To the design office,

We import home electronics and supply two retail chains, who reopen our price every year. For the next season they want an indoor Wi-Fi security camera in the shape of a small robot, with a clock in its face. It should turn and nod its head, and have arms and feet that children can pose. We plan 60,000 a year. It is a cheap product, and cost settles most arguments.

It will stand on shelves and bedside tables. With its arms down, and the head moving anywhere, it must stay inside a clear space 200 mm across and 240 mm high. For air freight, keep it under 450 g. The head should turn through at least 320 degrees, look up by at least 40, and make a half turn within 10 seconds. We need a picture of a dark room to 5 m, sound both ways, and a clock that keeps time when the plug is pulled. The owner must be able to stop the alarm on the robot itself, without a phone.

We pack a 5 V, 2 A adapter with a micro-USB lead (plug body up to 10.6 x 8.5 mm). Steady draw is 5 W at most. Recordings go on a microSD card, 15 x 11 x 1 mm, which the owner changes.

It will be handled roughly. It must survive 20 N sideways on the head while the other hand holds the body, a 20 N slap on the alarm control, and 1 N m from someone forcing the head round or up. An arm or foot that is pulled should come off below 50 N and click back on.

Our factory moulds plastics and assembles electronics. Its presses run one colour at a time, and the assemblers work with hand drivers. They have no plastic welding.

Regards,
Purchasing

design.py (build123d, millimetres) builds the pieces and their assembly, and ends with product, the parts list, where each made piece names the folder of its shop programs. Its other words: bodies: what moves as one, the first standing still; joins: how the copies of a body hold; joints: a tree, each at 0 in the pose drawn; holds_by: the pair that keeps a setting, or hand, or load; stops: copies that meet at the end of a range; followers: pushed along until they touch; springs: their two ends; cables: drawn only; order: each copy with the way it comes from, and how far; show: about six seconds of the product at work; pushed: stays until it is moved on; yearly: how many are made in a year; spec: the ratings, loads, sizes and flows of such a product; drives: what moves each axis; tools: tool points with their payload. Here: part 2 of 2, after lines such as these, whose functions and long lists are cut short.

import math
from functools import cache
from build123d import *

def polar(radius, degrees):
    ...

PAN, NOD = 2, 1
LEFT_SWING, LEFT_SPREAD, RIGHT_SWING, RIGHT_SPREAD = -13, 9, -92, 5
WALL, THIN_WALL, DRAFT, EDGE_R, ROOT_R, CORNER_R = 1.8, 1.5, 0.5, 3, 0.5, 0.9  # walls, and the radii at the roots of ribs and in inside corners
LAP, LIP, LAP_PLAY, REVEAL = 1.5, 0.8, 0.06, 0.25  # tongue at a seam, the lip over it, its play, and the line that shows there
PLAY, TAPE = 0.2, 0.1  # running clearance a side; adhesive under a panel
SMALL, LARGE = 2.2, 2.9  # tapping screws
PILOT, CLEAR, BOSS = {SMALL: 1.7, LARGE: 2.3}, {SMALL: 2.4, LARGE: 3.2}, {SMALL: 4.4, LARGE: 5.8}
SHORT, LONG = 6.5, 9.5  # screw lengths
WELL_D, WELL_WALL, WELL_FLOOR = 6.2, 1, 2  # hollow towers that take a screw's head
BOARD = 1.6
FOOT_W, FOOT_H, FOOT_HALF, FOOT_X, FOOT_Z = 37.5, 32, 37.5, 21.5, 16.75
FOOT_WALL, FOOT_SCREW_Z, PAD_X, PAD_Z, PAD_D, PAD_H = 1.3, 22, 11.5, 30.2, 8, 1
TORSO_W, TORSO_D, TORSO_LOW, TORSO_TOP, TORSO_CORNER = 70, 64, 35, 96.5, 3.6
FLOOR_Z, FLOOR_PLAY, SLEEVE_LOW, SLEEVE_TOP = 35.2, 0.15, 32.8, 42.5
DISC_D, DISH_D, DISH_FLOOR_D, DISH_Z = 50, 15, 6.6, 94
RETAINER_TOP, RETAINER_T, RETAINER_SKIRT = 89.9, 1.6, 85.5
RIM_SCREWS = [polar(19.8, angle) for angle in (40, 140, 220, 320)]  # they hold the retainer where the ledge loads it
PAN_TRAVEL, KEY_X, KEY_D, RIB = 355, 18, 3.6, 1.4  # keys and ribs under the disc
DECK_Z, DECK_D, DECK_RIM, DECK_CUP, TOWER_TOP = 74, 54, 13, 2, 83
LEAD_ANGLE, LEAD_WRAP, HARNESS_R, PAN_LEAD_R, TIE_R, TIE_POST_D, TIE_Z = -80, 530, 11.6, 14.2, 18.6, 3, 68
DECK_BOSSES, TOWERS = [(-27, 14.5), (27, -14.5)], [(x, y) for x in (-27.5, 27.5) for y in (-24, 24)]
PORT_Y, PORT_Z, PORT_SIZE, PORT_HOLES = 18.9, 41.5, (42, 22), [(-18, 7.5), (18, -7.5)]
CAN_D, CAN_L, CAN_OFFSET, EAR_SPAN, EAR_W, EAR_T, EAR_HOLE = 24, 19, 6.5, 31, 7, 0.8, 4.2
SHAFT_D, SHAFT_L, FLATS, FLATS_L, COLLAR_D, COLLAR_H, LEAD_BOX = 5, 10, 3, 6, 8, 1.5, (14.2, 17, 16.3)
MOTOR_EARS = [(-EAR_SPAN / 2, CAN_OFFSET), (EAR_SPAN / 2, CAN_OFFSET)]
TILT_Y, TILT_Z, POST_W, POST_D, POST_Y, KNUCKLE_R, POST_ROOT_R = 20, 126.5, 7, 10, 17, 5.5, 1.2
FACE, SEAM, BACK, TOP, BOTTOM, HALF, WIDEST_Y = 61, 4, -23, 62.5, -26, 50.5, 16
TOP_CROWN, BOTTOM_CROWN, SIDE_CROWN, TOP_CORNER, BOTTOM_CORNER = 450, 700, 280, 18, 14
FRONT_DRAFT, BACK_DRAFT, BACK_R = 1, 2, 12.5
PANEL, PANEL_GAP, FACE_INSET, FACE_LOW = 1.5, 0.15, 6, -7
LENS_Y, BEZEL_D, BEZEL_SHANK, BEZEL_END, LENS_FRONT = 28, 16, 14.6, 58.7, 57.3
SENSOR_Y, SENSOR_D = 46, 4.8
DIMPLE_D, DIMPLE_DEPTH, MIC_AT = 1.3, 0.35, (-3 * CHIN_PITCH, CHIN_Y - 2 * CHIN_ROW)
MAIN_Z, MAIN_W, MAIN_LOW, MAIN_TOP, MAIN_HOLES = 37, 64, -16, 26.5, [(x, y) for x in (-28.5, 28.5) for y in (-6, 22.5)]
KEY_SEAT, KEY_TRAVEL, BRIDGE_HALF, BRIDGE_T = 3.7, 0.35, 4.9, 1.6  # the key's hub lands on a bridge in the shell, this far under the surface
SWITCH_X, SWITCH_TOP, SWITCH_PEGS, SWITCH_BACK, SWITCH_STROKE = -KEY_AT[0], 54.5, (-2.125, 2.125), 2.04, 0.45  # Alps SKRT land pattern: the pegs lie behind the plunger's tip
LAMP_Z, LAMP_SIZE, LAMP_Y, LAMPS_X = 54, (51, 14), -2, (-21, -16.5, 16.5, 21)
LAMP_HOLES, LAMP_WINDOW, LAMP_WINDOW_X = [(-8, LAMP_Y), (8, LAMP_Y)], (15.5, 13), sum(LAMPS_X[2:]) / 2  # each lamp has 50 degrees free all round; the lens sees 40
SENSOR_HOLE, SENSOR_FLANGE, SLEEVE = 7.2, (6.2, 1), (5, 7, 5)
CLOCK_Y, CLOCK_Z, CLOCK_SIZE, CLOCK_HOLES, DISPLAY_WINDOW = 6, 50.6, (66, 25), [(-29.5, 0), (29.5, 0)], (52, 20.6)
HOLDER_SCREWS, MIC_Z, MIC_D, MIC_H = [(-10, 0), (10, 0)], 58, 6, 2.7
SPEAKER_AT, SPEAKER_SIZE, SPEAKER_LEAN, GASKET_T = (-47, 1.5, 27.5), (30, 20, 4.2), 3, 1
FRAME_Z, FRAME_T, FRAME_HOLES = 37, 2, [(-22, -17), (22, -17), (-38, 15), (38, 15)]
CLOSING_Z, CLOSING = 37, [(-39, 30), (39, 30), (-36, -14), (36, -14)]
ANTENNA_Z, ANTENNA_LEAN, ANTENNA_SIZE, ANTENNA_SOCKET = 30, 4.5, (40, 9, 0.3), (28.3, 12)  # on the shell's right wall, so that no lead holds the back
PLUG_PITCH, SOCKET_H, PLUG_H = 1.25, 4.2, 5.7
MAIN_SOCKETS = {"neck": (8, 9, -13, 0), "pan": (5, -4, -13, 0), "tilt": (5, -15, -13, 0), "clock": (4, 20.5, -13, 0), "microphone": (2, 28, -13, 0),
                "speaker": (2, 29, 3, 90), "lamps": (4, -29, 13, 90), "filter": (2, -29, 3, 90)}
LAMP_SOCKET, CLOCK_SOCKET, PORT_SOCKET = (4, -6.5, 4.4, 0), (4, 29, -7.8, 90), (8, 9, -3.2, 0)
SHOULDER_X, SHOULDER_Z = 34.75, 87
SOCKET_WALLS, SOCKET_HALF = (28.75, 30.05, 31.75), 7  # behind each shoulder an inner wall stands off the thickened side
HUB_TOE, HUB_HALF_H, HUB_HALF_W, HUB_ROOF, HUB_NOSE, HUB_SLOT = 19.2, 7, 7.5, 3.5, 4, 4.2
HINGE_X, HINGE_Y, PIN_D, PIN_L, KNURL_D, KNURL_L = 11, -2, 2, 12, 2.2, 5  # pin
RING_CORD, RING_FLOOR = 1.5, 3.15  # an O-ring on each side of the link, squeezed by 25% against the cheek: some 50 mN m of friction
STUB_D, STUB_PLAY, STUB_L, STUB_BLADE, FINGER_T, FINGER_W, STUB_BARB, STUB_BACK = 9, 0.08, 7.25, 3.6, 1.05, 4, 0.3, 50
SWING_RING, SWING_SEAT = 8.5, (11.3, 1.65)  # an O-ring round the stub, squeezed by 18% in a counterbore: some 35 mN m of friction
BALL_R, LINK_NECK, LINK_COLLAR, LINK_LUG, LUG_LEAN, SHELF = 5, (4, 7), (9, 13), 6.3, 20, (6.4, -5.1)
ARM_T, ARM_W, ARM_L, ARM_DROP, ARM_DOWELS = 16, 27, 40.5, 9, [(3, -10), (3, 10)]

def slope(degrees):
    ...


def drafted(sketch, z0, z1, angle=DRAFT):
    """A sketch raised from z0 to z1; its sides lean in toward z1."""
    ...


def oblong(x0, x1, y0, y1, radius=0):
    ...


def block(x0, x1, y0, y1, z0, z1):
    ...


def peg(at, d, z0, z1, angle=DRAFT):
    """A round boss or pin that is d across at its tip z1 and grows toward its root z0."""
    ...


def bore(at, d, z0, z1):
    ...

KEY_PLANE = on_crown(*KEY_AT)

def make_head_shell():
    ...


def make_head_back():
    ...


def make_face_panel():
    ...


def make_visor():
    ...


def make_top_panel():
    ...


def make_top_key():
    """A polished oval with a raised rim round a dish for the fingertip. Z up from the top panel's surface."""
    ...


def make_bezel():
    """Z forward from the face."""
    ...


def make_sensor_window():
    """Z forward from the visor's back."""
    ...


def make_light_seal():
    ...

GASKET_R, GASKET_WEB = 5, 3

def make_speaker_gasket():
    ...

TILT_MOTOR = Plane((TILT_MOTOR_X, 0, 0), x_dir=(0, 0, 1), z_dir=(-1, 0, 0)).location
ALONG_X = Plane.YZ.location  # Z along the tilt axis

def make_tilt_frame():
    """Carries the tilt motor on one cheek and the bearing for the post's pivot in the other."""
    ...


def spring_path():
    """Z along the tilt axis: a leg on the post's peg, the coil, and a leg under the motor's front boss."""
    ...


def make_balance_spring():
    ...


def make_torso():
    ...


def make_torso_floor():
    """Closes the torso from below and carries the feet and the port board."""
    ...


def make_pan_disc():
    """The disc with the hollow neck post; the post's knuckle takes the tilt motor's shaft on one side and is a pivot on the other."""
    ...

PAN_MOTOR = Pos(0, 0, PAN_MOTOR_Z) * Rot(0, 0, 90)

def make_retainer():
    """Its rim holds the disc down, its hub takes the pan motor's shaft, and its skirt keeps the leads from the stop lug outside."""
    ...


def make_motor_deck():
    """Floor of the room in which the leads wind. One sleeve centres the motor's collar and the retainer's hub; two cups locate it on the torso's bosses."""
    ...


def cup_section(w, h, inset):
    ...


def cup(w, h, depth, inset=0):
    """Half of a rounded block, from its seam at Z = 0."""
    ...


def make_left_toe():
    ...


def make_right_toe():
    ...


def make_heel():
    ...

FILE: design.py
def hub_slot():
    """The slot between the cheeks: a roof above, and below a shelf on which the link's lug stops."""
    with BuildPart() as slot:
        add(ALONG_X * drafted(oblong(SHELF[1] + 0.03, HUB_HALF_H - THIN_WALL, -HUB_SLOT, HUB_SLOT), 2, HUB_TOE, -DRAFT))
        add(ALONG_X * drafted(oblong(0, HUB_HALF_H + 2, -HUB_SLOT, HUB_SLOT), 2, HUB_TOE, -DRAFT) - block(0, HUB_ROOF, -20, 20, -20, 20))
        add(ALONG_X * drafted(oblong(-HUB_HALF_H - 2, 0, -HUB_SLOT, HUB_SLOT), 2, HUB_TOE, -DRAFT) - block(0, SHELF[0], -20, 20, -20, 20))
    return slot.part


def shoulder_stub():
    """Along -X from the hub's foot: a stiff blade between two snap fingers."""
    r, crest, catch = STUB_D / 2 - STUB_PLAY, STUB_D / 2 + STUB_BARB, SHOULDER_X - SOCKET_WALLS[0]
    top = catch + (crest - r) / slope(STUB_BACK)
    with BuildPart() as fingers:
        with BuildSketch() as section:
            Polygon((0.1, 0), (0.1, r + 0.4), (0, r + 0.4), (0, r), (-catch, r), (-top, crest), (-top - 0.1, crest), (-STUB_L, r - 0.1), (-STUB_L, 0), align=None)
            fillet(section.vertices().sort_by_distance((0, r, 0))[0], 0.3)
        revolve(axis=Axis.X)
        add([drafted(oblong(-STUB_L - 1, 1, FINGER_T - r, r - FINGER_T), 0, way * STUB_D, -DRAFT) for way in (-1, 1)], mode=Mode.SUBTRACT)
        add(block(-STUB_L, 1, -STUB_D, STUB_D, -FINGER_W / 2, FINGER_W / 2), mode=Mode.INTERSECT)
    with BuildPart() as stub:
        add(ALONG_X * bore((0, 0), 2 * r, 0.1, -STUB_L))
        chamfer(stub.edges().group_by(Axis.X)[0], 0.6)
        with BuildPart(mode=Mode.INTERSECT):
            add([drafted(oblong(-STUB_L - 1, 1, -STUB_BLADE / 2, STUB_BLADE / 2), 0, way * STUB_D) for way in (-1, 1)])
        add(fingers.part)
    return stub.part


def shoulder():
    with BuildSketch() as side:
        with BuildLine():
            Polyline((HUB_ROOF, HUB_HALF_H), (0, HUB_HALF_H), (0, -HUB_HALF_H), (HUB_TOE, -HUB_HALF_H))
            TangentArc((HUB_ROOF, HUB_HALF_H), (HUB_TOE, -HUB_HALF_H), tangent=(1, 0))
        make_face()
        fillet(side.vertices().sort_by(Axis.X)[-1], HUB_NOSE)
    with BuildPart() as hub:
        add([drafted(side.sketch, 0, way * HUB_HALF_W) for way in (-1, 1)])
        ends = hub.edges().group_by(Axis.Z)
        fillet([e for e in ends[0] + ends[-1] if e.center().X > 0.5], 2.4)
        add(hub_slot(), mode=Mode.SUBTRACT)
        add(shoulder_stub())
    return hub.part


PIN_DEPTH = HUB_HALF_W + PIN_L / 2 + 0.2


def make_left_shoulder():
    with BuildPart() as hub:
        add(shoulder())
        add(bore((HINGE_X, HINGE_Y), KNURL_D, -HUB_HALF_W, PIN_DEPTH - HUB_HALF_W), mode=Mode.SUBTRACT)  # from the back, blind toward the front
    return hub.part


def make_right_shoulder():
    with BuildPart() as hub:
        add(mirror(make_left_shoulder(), Plane.XY, mode=Mode.PRIVATE))
    return hub.part


def make_arm_link():
    """Origin on the hinge pin. The collar lies on the arm's end, the tail under it."""
    neck, inside = LINK_NECK[0] / 2, -ARM_DROP - THIN_WALL - 0.15
    with BuildPart() as link:
        add(bore((0, 0), 2 * BALL_R, PLAY - HUB_SLOT, HUB_SLOT - PLAY))
        fillet(link.edges().filter_by(GeomType.CIRCLE), 3)
        for way in (-1, 1):
            add(drafted(oblong(-neck, neck, inside, -2), 0, way * LINK_NECK[1] / 2, 1))
            add(drafted(oblong(-LINK_COLLAR[0] / 2, LINK_COLLAR[0] / 2, 0.05 - ARM_DROP, 1.35 - ARM_DROP, 0.5), 0, way * LINK_COLLAR[1] / 2))
            add(drafted(oblong(-LINK_COLLAR[0] / 2, LINK_COLLAR[0] / 2, inside - THIN_WALL, inside + 0.05), 0, way * LINK_NECK[1] / 2, 1))
            add(Rot(0, 0, LUG_LEAN) * drafted(oblong(-1, 1.4, 2, LINK_LUG), 0, way * 1.8, 1))
        add(bore((0, 0), PIN_D, -HUB_SLOT, HUB_SLOT), mode=Mode.SUBTRACT)
        add([bore((0, 0), PIN_D + 2 * RING_CORD + 0.6, way * RING_FLOOR, way * HUB_SLOT) for way in (-1, 1)], mode=Mode.SUBTRACT)
    return link.part


def make_arm_shell():
    """Two alike make an arm: each has dowels on one side and their sockets on the other."""
    depth = ARM_W / 2
    with BuildPart() as shell:
        add(cup(ARM_T, ARM_L, depth))
        add(cup(ARM_T, ARM_L, depth, THIN_WALL), mode=Mode.SUBTRACT)
        with BuildPart(mode=Mode.SUBTRACT):
            add(block(-ARM_T, ARM_T, -ARM_L, ARM_L, -1, REVEAL / 2))
            extrude(cup_section(ARM_T, ARM_L, 0.4), 1, dir=(0, 0, 1), mode=Mode.SUBTRACT)
        add(arm_notch(), mode=Mode.SUBTRACT)
        for x, y in ARM_DOWELS:
            add([peg((x, y), 2.6, depth - 1, 0), peg((x, y), 1.8, 0, -2.5), peg((-x, y), 3.8, depth - 1, 0)])
            add(peg((-x, y), 1.75, 0, depth - THIN_WALL), mode=Mode.SUBTRACT)
    return shell.part


def arm_notch():
    return drafted(oblong(-LINK_NECK[0] / 2 - 0.05, LINK_NECK[0] / 2 + 0.05, ARM_L / 2 - 3, ARM_L / 2 + 1), 0, LINK_NECK[1] / 2 + 0.05, 1)


# ---------------------------------------------------------------- bare boards


def bare_board(outline, holes, pegs=()):
    with BuildPart() as board:
        with BuildSketch():
            add(outline)
            with Locations(holes):
                Circle(CLEAR[SMALL] / 2, mode=Mode.SUBTRACT)
            for at in pegs:
                with Locations(at):
                    Circle(0.45, mode=Mode.SUBTRACT)
        extrude(amount=BOARD)
    return board.part


def centred(size):
    return -size[0] / 2, size[0] / 2, -size[1] / 2, size[1] / 2


BOARD_R, MAIN_EDGES = 1.5, (-MAIN_W / 2, MAIN_W / 2, MAIN_LOW, MAIN_TOP)


def make_main_board():
    """Origin on the lens axis; the image sensor is on the underside."""
    return bare_board(oblong(*MAIN_EDGES, BOARD_R), MAIN_HOLES + HOLDER_SCREWS, [(SWITCH_X + x, SWITCH_TOP - LENS_Y - SWITCH_BACK) for x in SWITCH_PEGS])


def make_lamp_board():
    return bare_board(oblong(*centred(LAMP_SIZE), BOARD_R), LAMP_HOLES)


def make_clock_board():
    return bare_board(oblong(*centred(CLOCK_SIZE), BOARD_R), CLOCK_HOLES)


def make_port_board():
    return bare_board(oblong(*centred(PORT_SIZE), BOARD_R), PORT_HOLES)


# ---------------------------------------------------------------- bought parts


def make_stepper():
    with BuildPart() as can:
        add(bore((0, CAN_OFFSET), CAN_D, -CAN_L, 0))
        fillet(can.edges().group_by(Axis.Z)[0], 0.8)
        with BuildSketch():
            with Locations((0, CAN_OFFSET)):
                SlotCenterToCenter(EAR_SPAN, EAR_W)
            with Locations(MOTOR_EARS):
                Circle(EAR_HOLE / 2, mode=Mode.SUBTRACT)
        extrude(amount=-EAR_T)
        add(block(-LEAD_BOX[0] / 2, LEAD_BOX[0] / 2, CAN_OFFSET, CAN_OFFSET + LEAD_BOX[1], -LEAD_BOX[2], 0))
        add(bore((0, 0), COLLAR_D, 0, COLLAR_H))
        add(bore((0, 0), SHAFT_D + 0.06, -6, COLLAR_H), mode=Mode.SUBTRACT)
    return can.part


def make_stepper_shaft():
    with BuildPart() as shaft:
        add(bore((0, 0), SHAFT_D, -5.95, SHAFT_L))
        chamfer(shaft.edges().group_by(Axis.Z)[-1], 0.3)
        with Locations([(0, side * (FLATS / 2 + 1), SHAFT_L) for side in (-1, 1)]):
            Box(SHAFT_D + 1, 2, 2 * FLATS_L, mode=Mode.SUBTRACT)
    return shaft.part


HOLDER_H, LENS_THREAD, LENS_L = 13, 12, 14  # M12 x 0.5 board lens mount


def make_lens_holder():
    with BuildPart() as holder:
        with BuildSketch():
            RectangleRounded(25, 18, 5)
        extrude(amount=5.5)
        add(bore((0, 0), 14.6, 0, HOLDER_H))
        add([block(-6, 6, -6, 6, 0, 2.5), bore((0, 0), 7, 0, HOLDER_H), bore((0, 0), LENS_THREAD, 5, HOLDER_H)], mode=Mode.SUBTRACT)
        add([bore(at, 2, 0, 5.2) for at in HOLDER_SCREWS], mode=Mode.SUBTRACT)
    return holder.part


def make_lens():
    """Z forward from its front rim."""
    with BuildPart() as lens:
        with BuildSketch(Plane.XZ):
            with BuildLine():
                Polyline((2.4, -0.7), (3.6, 0), (6.7, 0), (7, -0.3), (7, -3.5), (LENS_THREAD / 2, -3.5), (LENS_THREAD / 2, -LENS_L), (0, -LENS_L), (0, -0.1))
                TangentArc((0, -0.1), (2.4, -0.7), tangent=(1, 0))
            make_face()
        revolve()
    return lens.part


def make_speaker():
    with BuildPart() as speaker:
        with BuildSketch():
            RectangleRounded(*SPEAKER_SIZE[:2], GASKET_R)
        extrude(amount=-2.2)
        add(bore((0, 0), 13, -SPEAKER_SIZE[2], 0))
        with BuildSketch():
            RectangleRounded(SPEAKER_SIZE[0] - 2 * GASKET_WEB, SPEAKER_SIZE[1] - 2 * GASKET_WEB, GASKET_R)
        extrude(amount=-0.6, mode=Mode.SUBTRACT)
    return speaker.part


def make_microphone():
    with BuildPart() as microphone:
        add(bore((0, 0), MIC_D, -MIC_H, 0))
        chamfer(microphone.edges().filter_by(GeomType.CIRCLE), 0.2)
    return microphone.part


def make_antenna():
    with BuildPart() as antenna:
        with BuildSketch():
            RectangleRounded(*ANTENNA_SIZE[:2], 1)
        extrude(amount=ANTENNA_SIZE[2])
    return antenna.part


def make_switch():
    """Side-push tact switch with two pegs in the board and two soldered anchor tabs; origin under its plunger's tip, which points along +Y."""
    with BuildPart() as switch:
        add([block(-2.25, 2.25, -3.4, -0.85, 0, 3.3), block(-2.5, 2.5, -2.45, -0.6, 0, 0.2)])
        add([bore((x, -SWITCH_BACK), 0.7, 0, -0.8) for x in SWITCH_PEGS])
        add(block(-1.05, 1.05, -2.2 - SWITCH_STROKE, 0, 0.95, 2.85), mode=Mode.SUBTRACT)
    return switch.part


def make_plunger():
    with BuildPart() as plunger:
        add(block(-1, 1, -2.2, 0, 1, 2.8))
    return plunger.part


def make_sensor_sleeve():
    """Keeps the lamps' light off the light sensor; board and window squeeze it by 10%."""
    with BuildPart() as sleeve:
        with BuildSketch():
            Circle(SLEEVE[1] / 2)
            Circle(SLEEVE[0] / 2, mode=Mode.SUBTRACT)
        extrude(amount=SLEEVE[2])
    return sleeve.part


def plug_half(ways):
    return (ways - 1) * PLUG_PITCH / 2 + 0.9


def make_socket(ways):
    half = plug_half(ways)
    with BuildPart() as socket:
        add(block(-half - 0.6, half + 0.6, -1.6, 1.6, 0, SOCKET_H))
        add([block(-half, half, -1.1, 1.1, 1.2, SOCKET_H), block(-0.4, 0.4, 0, 2, 2, SOCKET_H)], mode=Mode.SUBTRACT)
    return socket.part


def make_plug(ways):
    half = plug_half(ways)
    with BuildPart() as plug:
        add([block(-half - 0.01, half + 0.01, -1.1, 1.1, 1.2, PLUG_H), block(-0.35, 0.35, 0, 1.6, 2.2, PLUG_H), block(-half - 0.6, half + 0.6, -1.1, 1.1, PLUG_H - 0.8, PLUG_H)])
        chamfer(plug.edges().group_by(Axis.Z)[0], 0.3)
    return plug.part


def make_antenna_socket():
    with BuildPart() as socket:
        add([block(-1.3, 1.3, -1.3, 1.3, 0, 0.35), bore((0, 0), 2, 0, 1.25)])
    return socket.part


def make_antenna_plug():
    """Its lead leaves along +Y."""
    with BuildPart() as plug:
        add([bore((0, 0), 2.8, 0.35, 2.4), block(-0.9, 0.9, 0, 3.5, 0.9, 2.4)])
        add(bore((0, 0), 1.98, 0, 1.25), mode=Mode.SUBTRACT)
    return plug.part


def make_screw(d, length, head_d, head_h, point):
    """Pan head with a cross recess."""
    with BuildPart() as screw:
        with BuildSketch(Plane.XZ) as section:
            Polygon((0, -length), (d / 2 - point / 2, -length), (d / 2, point - length), (d / 2, 0), (head_d / 2, 0), (head_d / 2, head_h), (0, head_h), align=None)
            fillet(section.vertices().group_by(Axis.Y)[-1].sort_by(Axis.X)[-1], head_h * 0.55)
        revolve()
        with BuildPart(mode=Mode.SUBTRACT):
            for turn in (0, 90):
                add(Rot(0, 0, turn) * block(-d / 2, d / 2, -d / 10, d / 10, 0, head_h))
            add(peg((0, 0), d / 4, head_h, head_h * 0.3, 30), mode=Mode.INTERSECT)
    return screw.part


def make_pin():
    with BuildPart() as pin:
        add(bore((0, 0), PIN_D, 0, PIN_L))
        chamfer(pin.edges().filter_by(GeomType.CIRCLE), 0.2)
        with BuildSketch(Plane.XY.offset(PIN_L / 2)):
            Polygon(*[polar(PIN_D / 2 - 0.05 if k % 2 else KNURL_D / 2, 15 * k) for k in range(24)], align=None)
        extrude(amount=KNURL_L / 2, both=True)
    return pin.part


def make_friction_ring(bore_d):
    with BuildPart() as ring:
        Torus((bore_d + RING_CORD) / 2, RING_CORD / 2)
    return ring.part


def make_tie():
    """Drawn tight round the deck's post and both leads; origin on the post, the leads toward -X."""
    span = TIE_R - HARNESS_R
    with BuildPart() as tie:
        with BuildSketch() as loop:
            SlotCenterPoint((-span / 2, 0), (0, 0), TIE_POST_D + 2)
            add(oblong(TIE_POST_D / 2, TIE_POST_D / 2 + 3.5, -2.2, 2.2, 0.5))
            SlotCenterPoint((-span / 2, 0), (0, 0), TIE_POST_D, mode=Mode.SUBTRACT)
        extrude(loop.sketch, 2.5)
    return tie.part


def make_pad():
    with BuildPart() as pad:
        add(peg((0, 0), 6.7, 0, -PAD_H, 33))
    return pad.part


# ---------------------------------------------------------------- places

FLIP = Rot(0, 180, 0)
NECK = Rot(0, 0, PAN)
AXLE = NECK * Pos(0, TILT_Y, TILT_Z) * Rot(90, 0, 0)
HEAD = AXLE * Rot(NOD, 0, 0)
MAIN = HEAD * Pos(0, LENS_Y, MAIN_Z) * FLIP
LAMPS, CLOCK, PORT = HEAD * Pos(0, SENSOR_Y, LAMP_Z) * FLIP, HEAD * Pos(0, CLOCK_Y, CLOCK_Z) * FLIP, Pos(0, PORT_Y, PORT_Z)
SWITCH = MAIN * Pos(SWITCH_X, SWITCH_TOP - LENS_Y, BOARD)
COAX = MAIN * Pos(*ANTENNA_SOCKET, BOARD)
ANTENNA = (HEAD * Pos(SIDE_CROWN - HALF, WIDEST_Y, ANTENNA_Z) * Rot(0, 0, -ANTENNA_LEAN)
           * Pos(WALL + 0.04 + (ANTENNA_Z - SEAM) * slope(FRONT_DRAFT) - SIDE_CROWN, 0, 0) * Rot(0, 90 + FRONT_DRAFT, 0))
SPEAKER = HEAD * Pos(SPEAKER_AT) * Rot(0, 0, SPEAKER_LEAN) * Rot(0, -90, 0)
FEET = [Pos(side * FOOT_X, 0, FOOT_Z) * Rot(90, 0, 0) for side in (1, -1)]
SHOULDERS = [Pos(side * SHOULDER_X, 0, SHOULDER_Z) * Rot(swing, 0, 0) * Rot(0, 0, 90 - 90 * side) * Rot(90, 0, 0) for side, swing in ((1, LEFT_SWING), (-1, RIGHT_SWING))]
LINKS = [hub * Pos(HINGE_X, HINGE_Y, 0) * Rot(0, 0, spread) for hub, spread in zip(SHOULDERS, (LEFT_SPREAD, RIGHT_SPREAD))]
SOCKETS = {name: (ways, board * Pos(x, y, BOARD) * Rot(0, 0, turn)) for board, sockets in
           ((MAIN, MAIN_SOCKETS), (LAMPS, {"lamp board": LAMP_SOCKET}), (CLOCK, {"clock board": CLOCK_SOCKET}), (PORT, {"port board": PORT_SOCKET}))
           for name, (ways, x, y, turn) in sockets.items()}
WAYS = (2, 4, 5, 8)


def sockets_of(ways):
    return [place for n, place in SOCKETS.values() if n == ways]


if __name__ == "__main__":
    stepper, shaft, heel, link, arm_shell, pin, pad = make_stepper(), make_stepper_shaft(), make_heel(), make_arm_link(), make_arm_shell(), make_pin(), make_pad()
    small_screw, motor_screw, case_screw = make_screw(SMALL, SHORT, 4.2, 1.83, 1.76), make_screw(LARGE, SHORT, 5.5, 2.41, 2.32), make_screw(LARGE, LONG, 5.5, 2.41, 2.32)
    holder_screw = make_screw(2, 6, 4, 1.6, 0.3)
    socket, plug = {n: make_socket(n) for n in WAYS}, {n: make_plug(n) for n in WAYS}
    ring, swing_ring, cheek = make_friction_ring(PIN_D), make_friction_ring(SWING_RING), HUB_SLOT + (HINGE_X - 2) * slope(DRAFT)
    sole = -FOOT_H / 2 + PAD_Z * slope(DRAFT)
    assembly = Compound(children=[
        Pos(0, 0, 0) * make_torso(),  # Torso-1
        Pos(0, 0, 0) * make_torso_floor(),  # Torso floor-1
        Pos(0, 0, 0) * make_motor_deck(),  # Motor deck-1
        Rot(0, 0, LEAD_ANGLE) * Pos(TIE_R, 0, TIE_Z) * make_tie(),  # Cable tie-1
        PAN_MOTOR * stepper,  # Stepper-1
        NECK * PAN_MOTOR * shaft,  # Stepper shaft-1
        PORT * make_port_board(),  # Port board-1
        NECK * make_pan_disc(),  # Pan disc-1
        NECK * make_retainer(),  # Retainer-1
        HEAD * make_tilt_frame(),  # Tilt frame-1
        HEAD * TILT_MOTOR * stepper,  # Stepper-2
        AXLE * TILT_MOTOR * shaft,  # Stepper shaft-2
        AXLE * ALONG_X * make_balance_spring(),  # Balance spring-1
        HEAD * make_head_shell(),  # Head shell-1
        HEAD * make_head_back(),  # Head back-1
        HEAD * make_face_panel(),  # Face panel-1
        HEAD * make_visor(),  # Visor-1
        HEAD * make_top_panel(),  # Top panel-1
        HEAD * KEY_PLANE.location * make_top_key(),  # Top key-1
        HEAD * Pos(0, LENS_Y, FACE) * make_bezel(),  # Bezel-1
        HEAD * Pos(0, SENSOR_Y, FACE - PANEL) * make_sensor_window(),  # Sensor window-1
        HEAD * Pos(0, SENSOR_Y, LAMP_Z) * make_sensor_sleeve(),  # Sensor sleeve-1
        HEAD * Pos(0, LENS_Y, LENS_FRONT) * make_light_seal(),  # Light seal-1
        HEAD * Pos(0, LENS_Y, LENS_FRONT) * make_lens(),  # Lens-1
        HEAD * Pos(0, LENS_Y, MAIN_Z) * make_lens_holder(),  # Lens holder-1
        MAIN * make_main_board(),  # Main board-1
        LAMPS * make_lamp_board(),  # Lamp board-1
        CLOCK * make_clock_board(),  # Clock board-1
        SWITCH * make_switch(),  # Switch-1
        SWITCH * make_plunger(),  # Switch plunger-1
        SPEAKER * make_speaker(),  # Speaker-1
        SPEAKER * make_speaker_gasket(),  # Speaker gasket-1
        HEAD * Pos(*MIC_AT, MIC_Z) * make_microphone(),  # Microphone-1
        ANTENNA * make_antenna(),  # Antenna-1
        COAX * make_antenna_socket(),  # Antenna socket-1
        COAX * make_antenna_plug(),  # Antenna plug-1
        *[place * socket[2] for place in sockets_of(2)],  # Socket 2-way
        *[place * socket[4] for place in sockets_of(4)],  # Socket 4-way
        *[place * socket[5] for place in sockets_of(5)],  # Socket 5-way
        *[place * socket[8] for place in sockets_of(8)],  # Socket 8-way
        *[place * plug[2] for place in sockets_of(2)],  # Plug 2-way
        *[place * plug[4] for place in sockets_of(4)],  # Plug 4-way
        *[place * plug[5] for place in sockets_of(5)],  # Plug 5-way
        *[place * plug[8] for place in sockets_of(8)],  # Plug 8-way
        FEET[0] * make_left_toe(),  # Left toe-1
        FEET[1] * make_right_toe(),  # Right toe-1
        *[foot * FLIP * heel for foot in FEET],  # Heel
        *[foot * turn * Pos(x, sole, PAD_Z) * Rot(-90 - DRAFT, 0, 0) * pad for foot in FEET for turn in (Pos(0, 0, 0), FLIP) for x in (-PAD_X, PAD_X)],  # Pad
        SHOULDERS[0] * make_left_shoulder(),  # Left shoulder-1
        SHOULDERS[1] * make_right_shoulder(),  # Right shoulder-1
        *[hub * ALONG_X * Pos(0, 0, -PLAY - SWING_SEAT[1] / 2) * swing_ring for hub in SHOULDERS],  # Swing ring
        *[hub * Pos(HINGE_X, HINGE_Y, 0) * turn * Pos(0, 0, -PIN_L / 2) * pin for hub, turn in zip(SHOULDERS, (Pos(0, 0, 0), FLIP))],  # Hinge pin
        *[place * link for place in LINKS],  # Arm link
        *[place * Pos(0, 0, side * (RING_FLOOR + cheek) / 2) * ring for place in LINKS for side in (1, -1)],  # Friction ring
        *[place * Pos(0, -ARM_DROP - ARM_L / 2, 0) * turn * arm_shell for place in LINKS for turn in (Pos(0, 0, 0), FLIP)],  # Arm shell
        *[board * Pos(*at, BOARD) * small_screw for board, holes in ((MAIN, MAIN_HOLES), (LAMPS, LAMP_HOLES), (CLOCK, CLOCK_HOLES), (PORT, PORT_HOLES)) for at in holes],  # Small screw
        *[MAIN * Pos(*at, BOARD) * holder_screw for at in HOLDER_SCREWS],  # Holder screw
        *[motor * Pos(*at, -EAR_T) * FLIP * motor_screw for motor in (PAN_MOTOR, HEAD * TILT_MOTOR) for at in MOTOR_EARS],  # Motor screw
        NECK * Pos(0, 0, DISH_Z) * case_screw,  # Case screw-1
        *[Pos(*at, DECK_Z - WALL) * FLIP * case_screw for at in DECK_BOSSES],  # Case screw
        *[Pos(*at, TOWER_TOP - WELL_FLOOR) * FLIP * case_screw for at in TOWERS],  # Case screw
        *[HEAD * Pos(*at, FRAME_Z - FRAME_T) * FLIP * case_screw for at in FRAME_HOLES],  # Case screw
        *[HEAD * Pos(*at, CLOSING_Z - WELL_FLOOR) * FLIP * case_screw for at in CLOSING],  # Case screw
        *[foot * Pos(0, 0, FOOT_SCREW_Z - WELL_FLOOR) * FLIP * small_screw for foot in FEET],  # Small screw
        *[NECK * Pos(*at, RETAINER_TOP - RETAINER_T) * FLIP * small_screw for at in RIM_SCREWS],  # Small screw
    ])


def point(place, *at):
    return [round(v, 4) for v in (place * Pos(*at)).position]


def way(place, *along):
    return [round(v, 6) for v in (place * Pos(*along)).position - place.position]


def copies(name, first, last):
    return [f"{name}-{k}" for k in range(first, last + 1)]


def socket_copy(name, kind="Socket"):
    ways = SOCKETS[name][0]
    return f"{kind} {ways}-way-{[key for key, (n, _) in SOCKETS.items() if n == ways].index(name) + 1}"


def put(names, place, along, travel):
    return {"put": [names] if isinstance(names, str) else names, "from": way(place, *along), "travel": travel}


def moulded(name, material="ABS", finish="white plastic"):
    return {name: {"folder": name.lower().replace(" ", "_"), "material": material, "finish": finish}}


def hinge(name, on, moves, place, axis, limits, **more):
    return {"name": name, "type": "hinge", "on": on, "moves": moves, "at": point(place, 0, 0, 0), "axis": way(place, *axis), **({"range": limits} if limits else {}), **more}


WORLD, UP, DOWN = Pos(0, 0, 0), (0, 0, 1), (0, 0, -1)
SIDES = ("left", "right")
ARM_SHELLS = [copies("Arm shell", 1, 2), copies("Arm shell", 3, 4)]
RINGS = [copies("Friction ring", 1, 2), copies("Friction ring", 3, 4)]
BOARD_OF = {name: "Main board-1" if name in MAIN_SOCKETS else f"{name.capitalize()}-1" for name in SOCKETS}
HEAD_SOCKETS = [name for name in SOCKETS if name != "port board"]
TILT_TRAVEL, SPREAD_MOST = 45, 90
SPREAD_STOPS = (-2.6, -3.6)  # each arm meets the torso
SWIVEL = 29  # beyond 9.6 degrees one foot pushes the other round, until they jam side by side
STEPPER = "geared stepper motor 24BYJ48 5 V 21 ohm, 1:64 gearbox with slip clutch; AWG 28 leads cut to order (pan 300, tilt 60) with PicoBlade plug"
SWITCH_NAME = "side-push tact switch 4.5 x 3.4 with pegs, anchor tabs and rubber stem, 12 V 50 mA, 1.6 N, clicks after 0.2 mm"


def lead(d, finish, *stretches):
    """Each stretch: a body, its place, and the points and directions through which the lead runs there."""
    return {"d": d, "finish": finish, "through": [[body, point(place, *at), way(place, *Vector(along).normalized())] for body, place, *marks in stretches for at, along in marks]}


def plugged(name, way_in=1):
    """A lead's end on the top of its plug."""
    return "torso" if name == "port board" else "head", SOCKETS[name][1], ((0, 0, PLUG_H), (0, 0, -way_in))

def through_neck(radius, y, x):
    """Up through the deck, a loose turn and a half round the hub that takes up the pan, then up the hollow post at y and over to its plug at x."""
    bend, steps = 7.6, 10
    low, high = TIE_Z + 2.5 + bend, RETAINER_SKIRT - 1
    first, last = LEAD_ANGLE + math.degrees(bend / radius), LEAD_ANGLE + LEAD_WRAP - math.degrees(bend / y)
    ring = lambda r, angle, z: (*polar(r, angle), z)
    turn = [(radius + (y - radius) * max(k - steps + 2, 0) / 2, first + (last - first) * k / steps, low + (high - low) * k / steps) for k in range(steps + 1)]
    marks = [(ring(r, angle, z), (*polar(1, angle + (80 if k == steps - 1 else 90)), 0)) for k, (r, angle, z) in enumerate(turn)]
    return [("torso", WORLD, (ring(radius, LEAD_ANGLE, TIE_Z - 1), UP), (ring(radius, LEAD_ANGLE, low - bend), UP), *marks[:steps // 2]),
            ("neck", NECK, *marks[steps // 2:], ((0, y, high + bend), UP), ((0, y, TILT_Z + KNUCKLE_R + 1), UP)),
            ("head", HEAD, ((x / 3, y + 4, 14.5), (x / 20, 0, 1)))]


# Supply: 5 V 2 A from a USB adapter, by the micro-USB socket and a 2 A fuse on the port board.
#   5 V    two wires of the neck harness (crossed: pin 1 to pin 8), 1 A at most for good and 1.55 A at peaks: steppers (0.29 A each, 0.39 at peaks;
#          they run in turn while the lamps are lit), converters (0.33 A), lamps (0.14 A), amplifier (0.3 A at peaks)
#   3.3 V  TLV62569 on the main board, 2 A: processor, flash, radio, sensor's pins, filter coil, clock board; MCP1700 on the port board, 0.25 A: card
#   2.8 V  MIC5504, linear, 0.3 A: sensor's analogue side and, behind 470 ohm and 47 uF, the microphone's bias
#   1.8 V  AP2112K, 0.6 A: processor's memory and sensor's logic;  1 V  TLV62569, 2 A: processor's core;  3 V  CR1220 cell: timekeeper
# Pan stepper: ULN2803A outputs 5 to 8 (0.5 A each), pan lead through the neck. Tilt stepper: ULN2803A outputs 1 to 4, tilt lead.
#   They run open-loop and find home on their stops: no encoders, brakes or stop button.
#   A slap on the key can slip the tilt's clutch, so after each press the tilt finds home again and returns to its aim.
# Card and reset switch: processor, neck harness. Clock: TM1650 and PCF8563 on I2C, clock lead.
# Infrared lamps (BC817) and light sensor (converter input): lamp lead. Filter coil: DRV8837, filter lead.
# Speaker: PAM8302A, speaker lead. Microphone: processor's audio input, microphone lead. Antenna: radio module, coaxial lead.
# Image sensor and top key: on the main board itself. The one key stops the alarm, and the clock is set over the radio;
# The harness (310 long) and the steppers' leads are of stranded AWG 28 in FEP, 0.65 across, which bears 1 A a core and flexes in the neck.
# Harness and pan lead come finished and tested, and are tied to the deck on the bench. Their plugs are drawn up the post end first, one after the other,
#   and the deck is turned a turn and a half before it is seated, which lays the coil. 95 mm of harness under the tie let the floor's towers come clear of the torso, with its plug in reach.
CABLES = [
    lead(2.2, "black rubber", plugged("port board", -1),
         ("torso", WORLD, ((9, 15.7, 58), UP), ((16.5, 14.5, 66), (1, -0.3, 0)), ((24.5, 9.5, 58), (0.1, -0.4, -1)), ((26, 0, 50), (0, -1, 0)),
          ((21, -13, 50), (-1, -0.7, 0)), ((10, -15, 50.5), (-1, 0.3, 0.1)), ((*polar(HARNESS_R, LEAD_ANGLE), 60), UP)),
         *through_neck(HARNESS_R, POST_Y - 1.5, -9), plugged("neck")),
    lead(1.8, "#2a4fb0 rubber", ("torso", PAN_MOTOR, ((0, CAN_OFFSET + LEAD_BOX[1], -8), (0, 1, 0))),
         ("torso", WORLD, ((-29.8, -6.3, 57.5), (0, -1, 0)), ((-18, -18.5, 57.5), (1, -0.2, 0)), ((-5, -17.5, 58.5), (1, 0.3, 0.1))),
         *through_neck(PAN_LEAD_R, POST_Y + 1.5, 4), plugged("pan")),
    lead(1.8, "#2a4fb0 rubber", ("head", HEAD * TILT_MOTOR, ((0, CAN_OFFSET + LEAD_BOX[1], -8), (0, 1, 0))),
         ("head", HEAD, ((22, 30.5, 7), (-0.3, 0, 1)), ((18, 22.5, 17), (-0.3, -1, 0.6))), plugged("tilt")),
    lead(1.6, "#b03030 rubber", plugged("clock board", -1), ("head", HEAD, ((-29, -1.8, 29.7), DOWN), ((-24.75, 6.6, 20.3), (1, 2, 0))), plugged("clock")),
    lead(1.6, "#b03030 rubber", plugged("lamp board", -1),
         ("head", HEAD, ((12.4, 52.6, 39.6), (1, 0.5, -0.2)), ((20, 56.1, 35.5), (0.5, 0.05, -1)), ((25, 54.5, 25), (0.3, -0.5, -1)), ((28, 47, 22), (0.25, -1, 0.15))), plugged("lamps")),
    lead(1, "#b03030 rubber", ("head", HEAD, ((12.3, LENS_Y, 41.5), (1, 0, 0)), ((28, 35, 41), (1, 0.4, 0)), ((33.6, 37, 35.5), DOWN), ((33.6, 37, 29.7), DOWN), ((31.3, 34, 25.9), (-0.6, -0.8, 0))),
         plugged("filter")),
    lead(1.2, "#b03030 rubber", ("head", SPEAKER, ((-12, 0, -2.2), DOWN)), ("head", HEAD, ((-36, 11, 12), (0.4, 1, -0.1)), ((-30, 26, 16), (0.2, 1, 0.8))), plugged("speaker")),
    lead(1, "black rubber", ("head", HEAD, ((*MIC_AT, MIC_Z - MIC_H), DOWN), ((-11, -15.5, 37), DOWN), ((-13, -11, 21), (-0.2, 0.7, -0.7)), ((-22, 9, 13.5), (-0.6, 0.8, 0))), plugged("microphone")),
    lead(1.1, "grey rubber", ("head", COAX, ((0, 3.5, 1.65), (0, 1, 0)), ((0, 7.5, 6), UP)),
         ("head", HEAD, ((-31, 47, 15), (-0.5, -0.2, -1)), ((-39, 43, 9.5), (-1, -0.6, 0))), ("head", ANTENNA, ((10, 0, 0.9), (-1, 0, 0)))),
]

product = {
    "name": "Robot-shaped Wi-Fi security camera with clock",
    "yearly": 60000,
    "pieces": {
        **{k: v for name in ("Torso", "Torso floor", "Motor deck", "Tilt frame", "Head shell", "Head back", "Left toe", "Right toe", "Heel",
                             "Left shoulder", "Right shoulder", "Arm link", "Arm shell") for k, v in moulded(name).items()},
        **moulded("Pan disc", "PC"),  # the slim post bears a hand's 20 N on the head at 25 MPa
        **moulded("Retainer", "acetal (POM)"),
        **moulded("Face panel", "PC", "#262628 plastic"),  # face and visor look black, but are dyed to pass infrared and the clock's red light
        **moulded("Visor", "PC", "#262628 plastic"),
        **moulded("Top panel", "ABS", "#262628 plastic"),
        **moulded("Top key", "ABS", "#1c1c1e plastic"),
        **moulded("Bezel", "ABS", "#1c1c1e plastic"),
        **moulded("Sensor window", "PC", "#2c3868 plastic"),
        "Balance spring": {"folder": "balance_spring", "material": "stainless spring steel 301", "finish": "stainless steel"},
        **{name: {"folder": name.lower().replace(" ", "_"), "material": "foam", "finish": "black foam"} for name in ("Light seal", "Speaker gasket")},
        **{name: {"folder": name.lower().replace(" ", "_"), "material": "FR4", "finish": "green"} for name in ("Main board", "Lamp board", "Clock board", "Port board")},
        "Stepper": {"bought": STEPPER, "material": "steel", "finish": "zinc steel", "grams": 26},
        "Stepper shaft": {"bought": STEPPER, "material": "brass", "finish": "brass", "grams": 2},
        "Lens": {"bought": "board camera lens M12 x 0.5, 3.6 mm F2.0", "material": "glass", "finish": "#0c0c10 plastic", "grams": 4,
                 "threads": [{"male": True, "d": LENS_THREAD, "pitch": 0.5, "from": [0, 0, -3.5], "to": [0, 0, -LENS_L]}]},
        "Lens holder": {"bought": "M12 lens holder with infrared-cut filter switch, coil 3.3 V 20 ohm", "material": "PC", "finish": "black plastic", "grams": 3,
                        "threads": [{"male": False, "d": LENS_THREAD, "pitch": 0.5, "from": [0, 0, HOLDER_H], "to": [0, 0, 5]},
                                    *[{"male": False, "d": 2, "pitch": 0.4, "from": [*at, 0], "to": [*at, 5.2]} for at in HOLDER_SCREWS]]},
        "Sensor sleeve": {"bought": f"black silicone sleeve for a light sensor, {SLEEVE[0]} x {SLEEVE[1]} x {SLEEVE[2]}", "material": "silicone", "finish": "black rubber", "grams": 0.1},
        "Speaker": {"bought": "speaker 30 x 20, 8 ohm 2 W, with lead", "material": "steel", "finish": "black plastic", "grams": 4},
        "Microphone": {"bought": "electret microphone 6 x 2.7, 2 V 0.5 mA, with lead", "material": "aluminium", "finish": "aluminium", "grams": 0.3},
        "Antenna": {"bought": "self-adhesive flexible antenna 2.4 GHz 3 dBi, with U.FL lead", "material": "PET", "finish": "black plastic", "grams": 0.4},
        "Antenna socket": {"bought": "U.FL coaxial connector socket, 50 ohm", "material": "brass", "finish": "brass", "grams": 0.02},
        "Antenna plug": {"bought": "U.FL coaxial plug, 50 ohm", "material": "brass", "finish": "brass", "grams": 0.05},
        "Switch": {"bought": SWITCH_NAME, "material": "PA6", "finish": "zinc steel", "grams": 0.1},
        "Switch plunger": {"bought": SWITCH_NAME, "material": "PA6", "finish": "black plastic", "grams": 0.02},
        **{f"{kind} {n}-way": {"bought": f"PicoBlade 1.25 mm {what}, {n} ways, 1 A", "material": "PA6", "finish": "#efe8d4 plastic", "grams": 0.04 * n}
           for n in WAYS for kind, what in (("Socket", "upright connector header"), ("Plug", "keyed crimp plug"))},
        "Small screw": {"bought": f"TAPPING {SMALL}x{SHORT}"},
        "Holder screw": {"bought": "ISO7045 M2x6"},
        "Motor screw": {"bought": f"TAPPING {LARGE}x{SHORT}"},
        "Case screw": {"bought": f"TAPPING {LARGE}x{LONG}"},
        "Hinge pin": {"bought": f"centre-knurled steel pin {PIN_D} x {PIN_L}, knurl {KNURL_D} x {KNURL_L}", "material": "steel", "finish": "zinc steel", "grams": 0.3},
        "Friction ring": {"bought": f"ORING {PIN_D}x{RING_CORD}", "finish": "white rubber"},
        "Swing ring": {"bought": f"ORING {SWING_RING}x{RING_CORD}", "finish": "white rubber"},
        "Cable tie": {"bought": "cable tie 2.5 x 100, cut short", "material": "PA6", "finish": "white plastic", "grams": 0.1},
        "Pad": {"bought": f"FOOT {PAD_D}x{PAD_H}", "finish": "light grey rubber"},
    },
    "bodies": {
        "torso": ["Torso-1"],
        "left foot": ["Left toe-1", "Heel-1", "Small screw-11", *copies("Pad", 1, 4)],
        "right foot": ["Right toe-1", "Heel-2", "Small screw-12", *copies("Pad", 5, 8)],
        "neck": ["Pan disc-1", "Retainer-1", "Case screw-1", *copies("Small screw", 13, 16), "Stepper shaft-1", "Stepper shaft-2", "Balance spring-1"],
        "head": ["Head shell-1", "Head back-1", "Face panel-1", "Visor-1", "Top panel-1", "Bezel-1", "Sensor window-1", "Sensor sleeve-1", "Light seal-1", "Lens-1", "Lens holder-1",
                 "Main board-1", "Lamp board-1", "Clock board-1", "Switch-1", "Speaker-1", "Speaker gasket-1", "Microphone-1", "Tilt frame-1", "Stepper-2",
                 "Antenna-1", "Antenna socket-1", "Antenna plug-1", *[socket_copy(name, kind) for name in HEAD_SOCKETS for kind in ("Socket", "Plug")],
                 *copies("Small screw", 1, 8), *copies("Holder screw", 1, 2), *copies("Motor screw", 3, 4), *copies("Case screw", 8, 15)],
        "key": ["Top key-1", "Switch plunger-1"],  # the plunger's spring holds the key up under the panel, and returns both
        **{f"{side} shoulder": [f"{side.capitalize()} shoulder-1", f"Swing ring-{k + 1}"] for k, side in enumerate(SIDES)},
        **{f"{side} arm": [f"Arm link-{k + 1}", f"Hinge pin-{k + 1}", *RINGS[k], *ARM_SHELLS[k]] for k, side in enumerate(SIDES)},
    },
    "joins": [
        # Panels, seal, gasket, antenna and pads stick by adhesive film, and the lens is locked by a drop on its thread
        *[[name, "Head shell-1", "glue"] for name in ("Face panel-1", "Visor-1", "Top panel-1", "Microphone-1", "Speaker gasket-1")],
        ["Bezel-1", "Face panel-1", "glue"], ["Sensor window-1", "Visor-1", "glue"], ["Light seal-1", "Lens-1", "glue"], ["Lens-1", "Lens holder-1", "glue"],
        ["Speaker-1", "Speaker gasket-1", "glue"], ["Antenna-1", "Head shell-1", "glue"], ["Switch-1", "Main board-1", "solder"],
        ["Antenna socket-1", "Main board-1", "solder"], ["Cable tie-1", "Motor deck-1", "tie"],
        ["Antenna plug-1", "Antenna socket-1", "press"],  # its sprung collar clicks on
        *[[socket_copy(name), BOARD_OF[name], "solder"] for name in SOCKETS],
        *[[socket_copy(name, "Plug"), socket_copy(name), "press"] for name in SOCKETS],  # held by their sprung contacts and friction lock, and pulled by hand
        *[[f"Hinge pin-{k}", f"Arm link-{k}", "press"] for k in (1, 2)],
        *[[*pair, "glue"] for pair in ARM_SHELLS],
        *[[f"Pad-{k + 1}", ("Left toe-1", "Heel-1", "Right toe-1", "Heel-2")[k // 2], "glue"] for k in range(8)],
        # The limbs turn in these snaps, and pull off over the barbs' sloping backs: a foot at about 30 N, an arm at about 20 N
        *[[name, "Torso-1", "snap"] for name in ("Left shoulder-1", "Right shoulder-1")],
        *[[name, "Torso floor-1", "snap"] for name in ("Left toe-1", "Heel-1", "Right toe-1", "Heel-2")],
    ],
    "joints": [
        hinge("pan", "torso", "neck", Pos(0, 0, TORSO_TOP - WALL), UP, [-PAN_TRAVEL / 2 - PAN, PAN_TRAVEL / 2 - PAN]),
        hinge("tilt", "neck", "head", AXLE, (-1, 0, 0), [0, TILT_TRAVEL]),
        {"name": "key", "type": "slide", "on": "head", "moves": "key", "at": point(SWITCH, 0, 0, 1.9), "axis": way(HEAD, 0, -1, 0), "range": [0, KEY_TRAVEL],
         "holds_by": ["Switch plunger-1", "Switch-1"]},
        # A spread arm turns all round; a closed one meets the head at about 95 degrees each way
        *[hinge(f"{side} swing", "torso", f"{side} shoulder", Pos(SHOULDERS[k].position), (1, 0, 0), None, after={f"{side} spread": SPREAD_MOST - spread},
                holds_by=[f"Swing ring-{k + 1}", "Torso-1"]) for k, (side, spread) in enumerate(zip(SIDES, (LEFT_SPREAD, RIGHT_SPREAD)))],
        *[hinge(f"{side} spread", f"{side} shoulder", f"{side} arm", LINKS[k], UP, [SPREAD_STOPS[k] - spread, SPREAD_MOST - spread],
                holds_by=[RINGS[k][0], f"{side.capitalize()} shoulder-1"]) for k, (side, spread) in enumerate(zip(SIDES, (LEFT_SPREAD, RIGHT_SPREAD)))],
        *[hinge(f"{side} swivel", "torso", f"{side} foot", Pos(x, 0, SLEEVE_LOW), UP, [-SWIVEL, SWIVEL], holds_by=[f"{side.capitalize()} toe-1", "Torso floor-1"], lifted=True)
          for side, x in zip(SIDES, (FOOT_X, -FOOT_X))],
    ],
    "springs": [{"copy": "Balance spring-1", "from": ["neck", point(AXLE * ALONG_X, *spring_path() @ 0)], "to": ["head", point(AXLE * ALONG_X, *spring_path() @ 1)]}],
    "followers": [{"joint": "right swivel", "between": pair, "pushed": True} for pair in (["Right toe-1", "Left toe-1"], ["Heel-2", "Heel-1"])],
    "stops": [
        *[{"joint": "pan", "at": side * PAN_TRAVEL / 2 - PAN, "between": ["Retainer-1", "Torso-1"]} for side in (-1, 1)],
        {"joint": "tilt", "at": 0, "between": ["Pan disc-1", "Head shell-1"]},
        {"joint": "tilt", "at": TILT_TRAVEL, "between": ["Pan disc-1", "Head back-1"]},
        {"joint": "key", "at": KEY_TRAVEL, "between": ["Top key-1", "Head shell-1"]},
        *[{"joint": f"{side} spread", "at": SPREAD_MOST - spread, "between": [f"Arm link-{k + 1}", f"{side.capitalize()} shoulder-1"]}
          for k, (side, spread) in enumerate(zip(SIDES, (LEFT_SPREAD, RIGHT_SPREAD)))],
    ],
    # The balance spring bears the head's weight.
    "drives": [{"joint": joint, "by": [f"Stepper-{k}", f"Stepper shaft-{k}"], "rated": 0.03, "peak": 0.04, "speed": 22, "brake": False} for k, joint in ((1, "pan"), (2, "tilt"))],
    "tools": [{"on": "Lens-1", "at": point(HEAD, 0, LENS_Y, LENS_FRONT), "payload_kg": 0}],
    "cables": CABLES,
    "order": [
        {"put": ["Torso-1"]},
        put("Pan disc-1", WORLD, UP, 12), put("Retainer-1", WORLD, DOWN, 62), put("Case screw-1", WORLD, UP, 45), put(copies("Small screw", 13, 16), WORLD, DOWN, 62),
        {"group": "pan drive", "steps": [{"put": ["Motor deck-1"]}, put("Cable tie-1", WORLD, DOWN, 12), put(["Stepper-1", "Stepper shaft-1"], WORLD, DOWN, 20),
                                         put(copies("Motor screw", 1, 2), WORLD, DOWN, 28)]},
        put("@pan drive", WORLD, DOWN, 50), put(copies("Case screw", 2, 3), WORLD, DOWN, 50),
        {"group": "port", "steps": [{"put": ["Port board-1"]}, put(socket_copy("port board"), WORLD, UP, 8), put(socket_copy("port board", "Plug"), WORLD, UP, 8)]},
        {"group": "floor", "steps": [{"put": ["Torso floor-1"]}, put("@port", WORLD, UP, 40), put(copies("Small screw", 9, 10), WORLD, UP, 40)]},
        put("@floor", WORLD, DOWN, 52), put(copies("Case screw", 4, 7), WORLD, DOWN, 62),
        {"put": ["Tilt frame-1"], "path": [way(HEAD, -3.95, 0, 0), way(HEAD, 0, 30, 0)]},
        # The spring goes on slack, and its outer leg is then wound round under the motor's boss
        put("Balance spring-1", HEAD, (1, 0, 0), 20), put(["Stepper-2", "Stepper shaft-2"], HEAD, (1, 0, 0), 40), put(copies("Motor screw", 3, 4), HEAD, (1, 0, 0), 35),
        {"group": "camera", "steps": [
            {"put": ["Main board-1"]}, put([*map(socket_copy, MAIN_SOCKETS), "Antenna socket-1"], HEAD, DOWN, 8), put(["Switch-1", "Switch plunger-1"], HEAD, DOWN, 8),
            put("Lens holder-1", HEAD, UP, 8), put(copies("Holder screw", 1, 2), HEAD, DOWN, 12), put("Lens-1", HEAD, UP, 12), put("Light seal-1", HEAD, UP, 5)]},
        *[{"group": name, "steps": [{"put": [BOARD_OF[name]]}, put(socket_copy(name), HEAD, DOWN, 8), put(socket_copy(name, "Plug"), HEAD, DOWN, 8)]} for name in ("lamp board", "clock board")],
        {"group": "speaker", "steps": [{"put": ["Speaker-1"]}, put("Speaker gasket-1", SPEAKER, UP, 5)]},
        {"group": "visor", "steps": [{"put": ["Visor-1"]}, put("Sensor window-1", HEAD, DOWN, 6)]},
        {"group": "face", "steps": [
            {"put": ["Head shell-1"]}, put("@visor", HEAD, UP, 8), put("Face panel-1", HEAD, UP, 8), put("Bezel-1", HEAD, UP, 8),
            put("Microphone-1", HEAD, DOWN, 60), {"put": ["@speaker"], "path": [way(HEAD, 2, 0, 0), way(HEAD, 0, 0, -45)]},
            {"put": ["Antenna-1"], "path": [way(HEAD, 2, 0, 0), way(HEAD, 0, 0, -50)]}, put("Sensor sleeve-1", HEAD, DOWN, 56),
            put("@clock board", HEAD, DOWN, 52), put("@lamp board", HEAD, DOWN, 54),
            put(copies("Small screw", 5, 8), HEAD, DOWN, 58), put("@camera", HEAD, DOWN, 58), put(copies("Small screw", 1, 4), HEAD, DOWN, 42),
            put("Top key-1", HEAD, (0, 1, 0), 12), put("Top panel-1", HEAD, (0, 1, 0), 10)]},
        put("@face", HEAD, UP, 60), put(copies("Case screw", 8, 11), HEAD, DOWN, 65),
        *[{"put": [socket_copy(name, "Plug")], "path": [way(HEAD, 0, 0, -8), way(HEAD, 0, 20, 0), way(HEAD, 0, 0, -50)] if y < 0 else [way(HEAD, 0, 0, -58)]}
          for name, (_, _, y, _) in MAIN_SOCKETS.items()],
        put("Antenna plug-1", HEAD, DOWN, 58),
        put("Head back-1", HEAD, DOWN, 62), put(copies("Case screw", 12, 15), HEAD, DOWN, 72),
        *[step for k, side in enumerate(SIDES) for step in (
            {"group": f"{side} link", "steps": [{"put": [f"Arm link-{k + 1}"]}, put(RINGS[k][0], LINKS[k], UP, 6), put(RINGS[k][1], LINKS[k], DOWN, 6)]},
            {"group": f"{side} arm", "steps": [
                {"put": [f"{side.capitalize()} shoulder-1"]}, put(f"Swing ring-{k + 1}", SHOULDERS[k], (-1, 0, 0), 9),
                put(f"@{side} link", SHOULDERS[k], (1, -1, 0), 22), put(f"Hinge pin-{k + 1}", SHOULDERS[k], (DOWN, UP)[k], 16),
                put(ARM_SHELLS[k][0], LINKS[k], UP, 14), put(ARM_SHELLS[k][1], LINKS[k], DOWN, 14)]},
            put(f"@{side} arm", SHOULDERS[k], (1, 0, 0), 25),
            {"group": f"{side} foot", "steps": [
                {"put": [f"{side.capitalize()} toe-1"]}, put(f"Heel-{k + 1}", FEET[k], DOWN, 22), put(f"Small screw-{11 + k}", FEET[k], DOWN, 68),
                put(copies("Pad", 4 * k + 1, 4 * k + 4), WORLD, DOWN, 5)]},
            put(f"@{side} foot", WORLD, DOWN, 16))],
    ],
    "show": [
        {"move": {"left swing": 25, "right swing": 60, "left spread": 45, "right spread": 45}, "seconds": 1},
        {"light": True, "move": {"pan": -90, "tilt": 15}, "seconds": 1.3},
        {"move": {"pan": 90, "tilt": 45}, "seconds": 2.2},
        {"move": {"pan": 0, "tilt": 0}, "seconds": 1.3},
        {"move": {"left swing": 0, "right swing": 0, "left spread": 0, "right spread": 0}, "seconds": 0.8},
    ],
    "spec": {"size": [None, None, 188], "grams": 370, "volts": 5, "watts": 5,
             "loads": [{"on": "Head shell-1", "newtons": 20, "way": way(HEAD, 1, 0, 0), "at": point(HEAD, -HALF, WIDEST_Y, 20)},  # a hand, while the other holds the torso
                       {"on": "Top key-1", "newtons": 20, "way": way(HEAD, 0, -1, 0), "at": point(HEAD, *KEY_PLANE.origin)},
                       {"joint": "pan", "newton_metres": 1}, {"joint": "tilt", "newton_metres": 1}]},
}
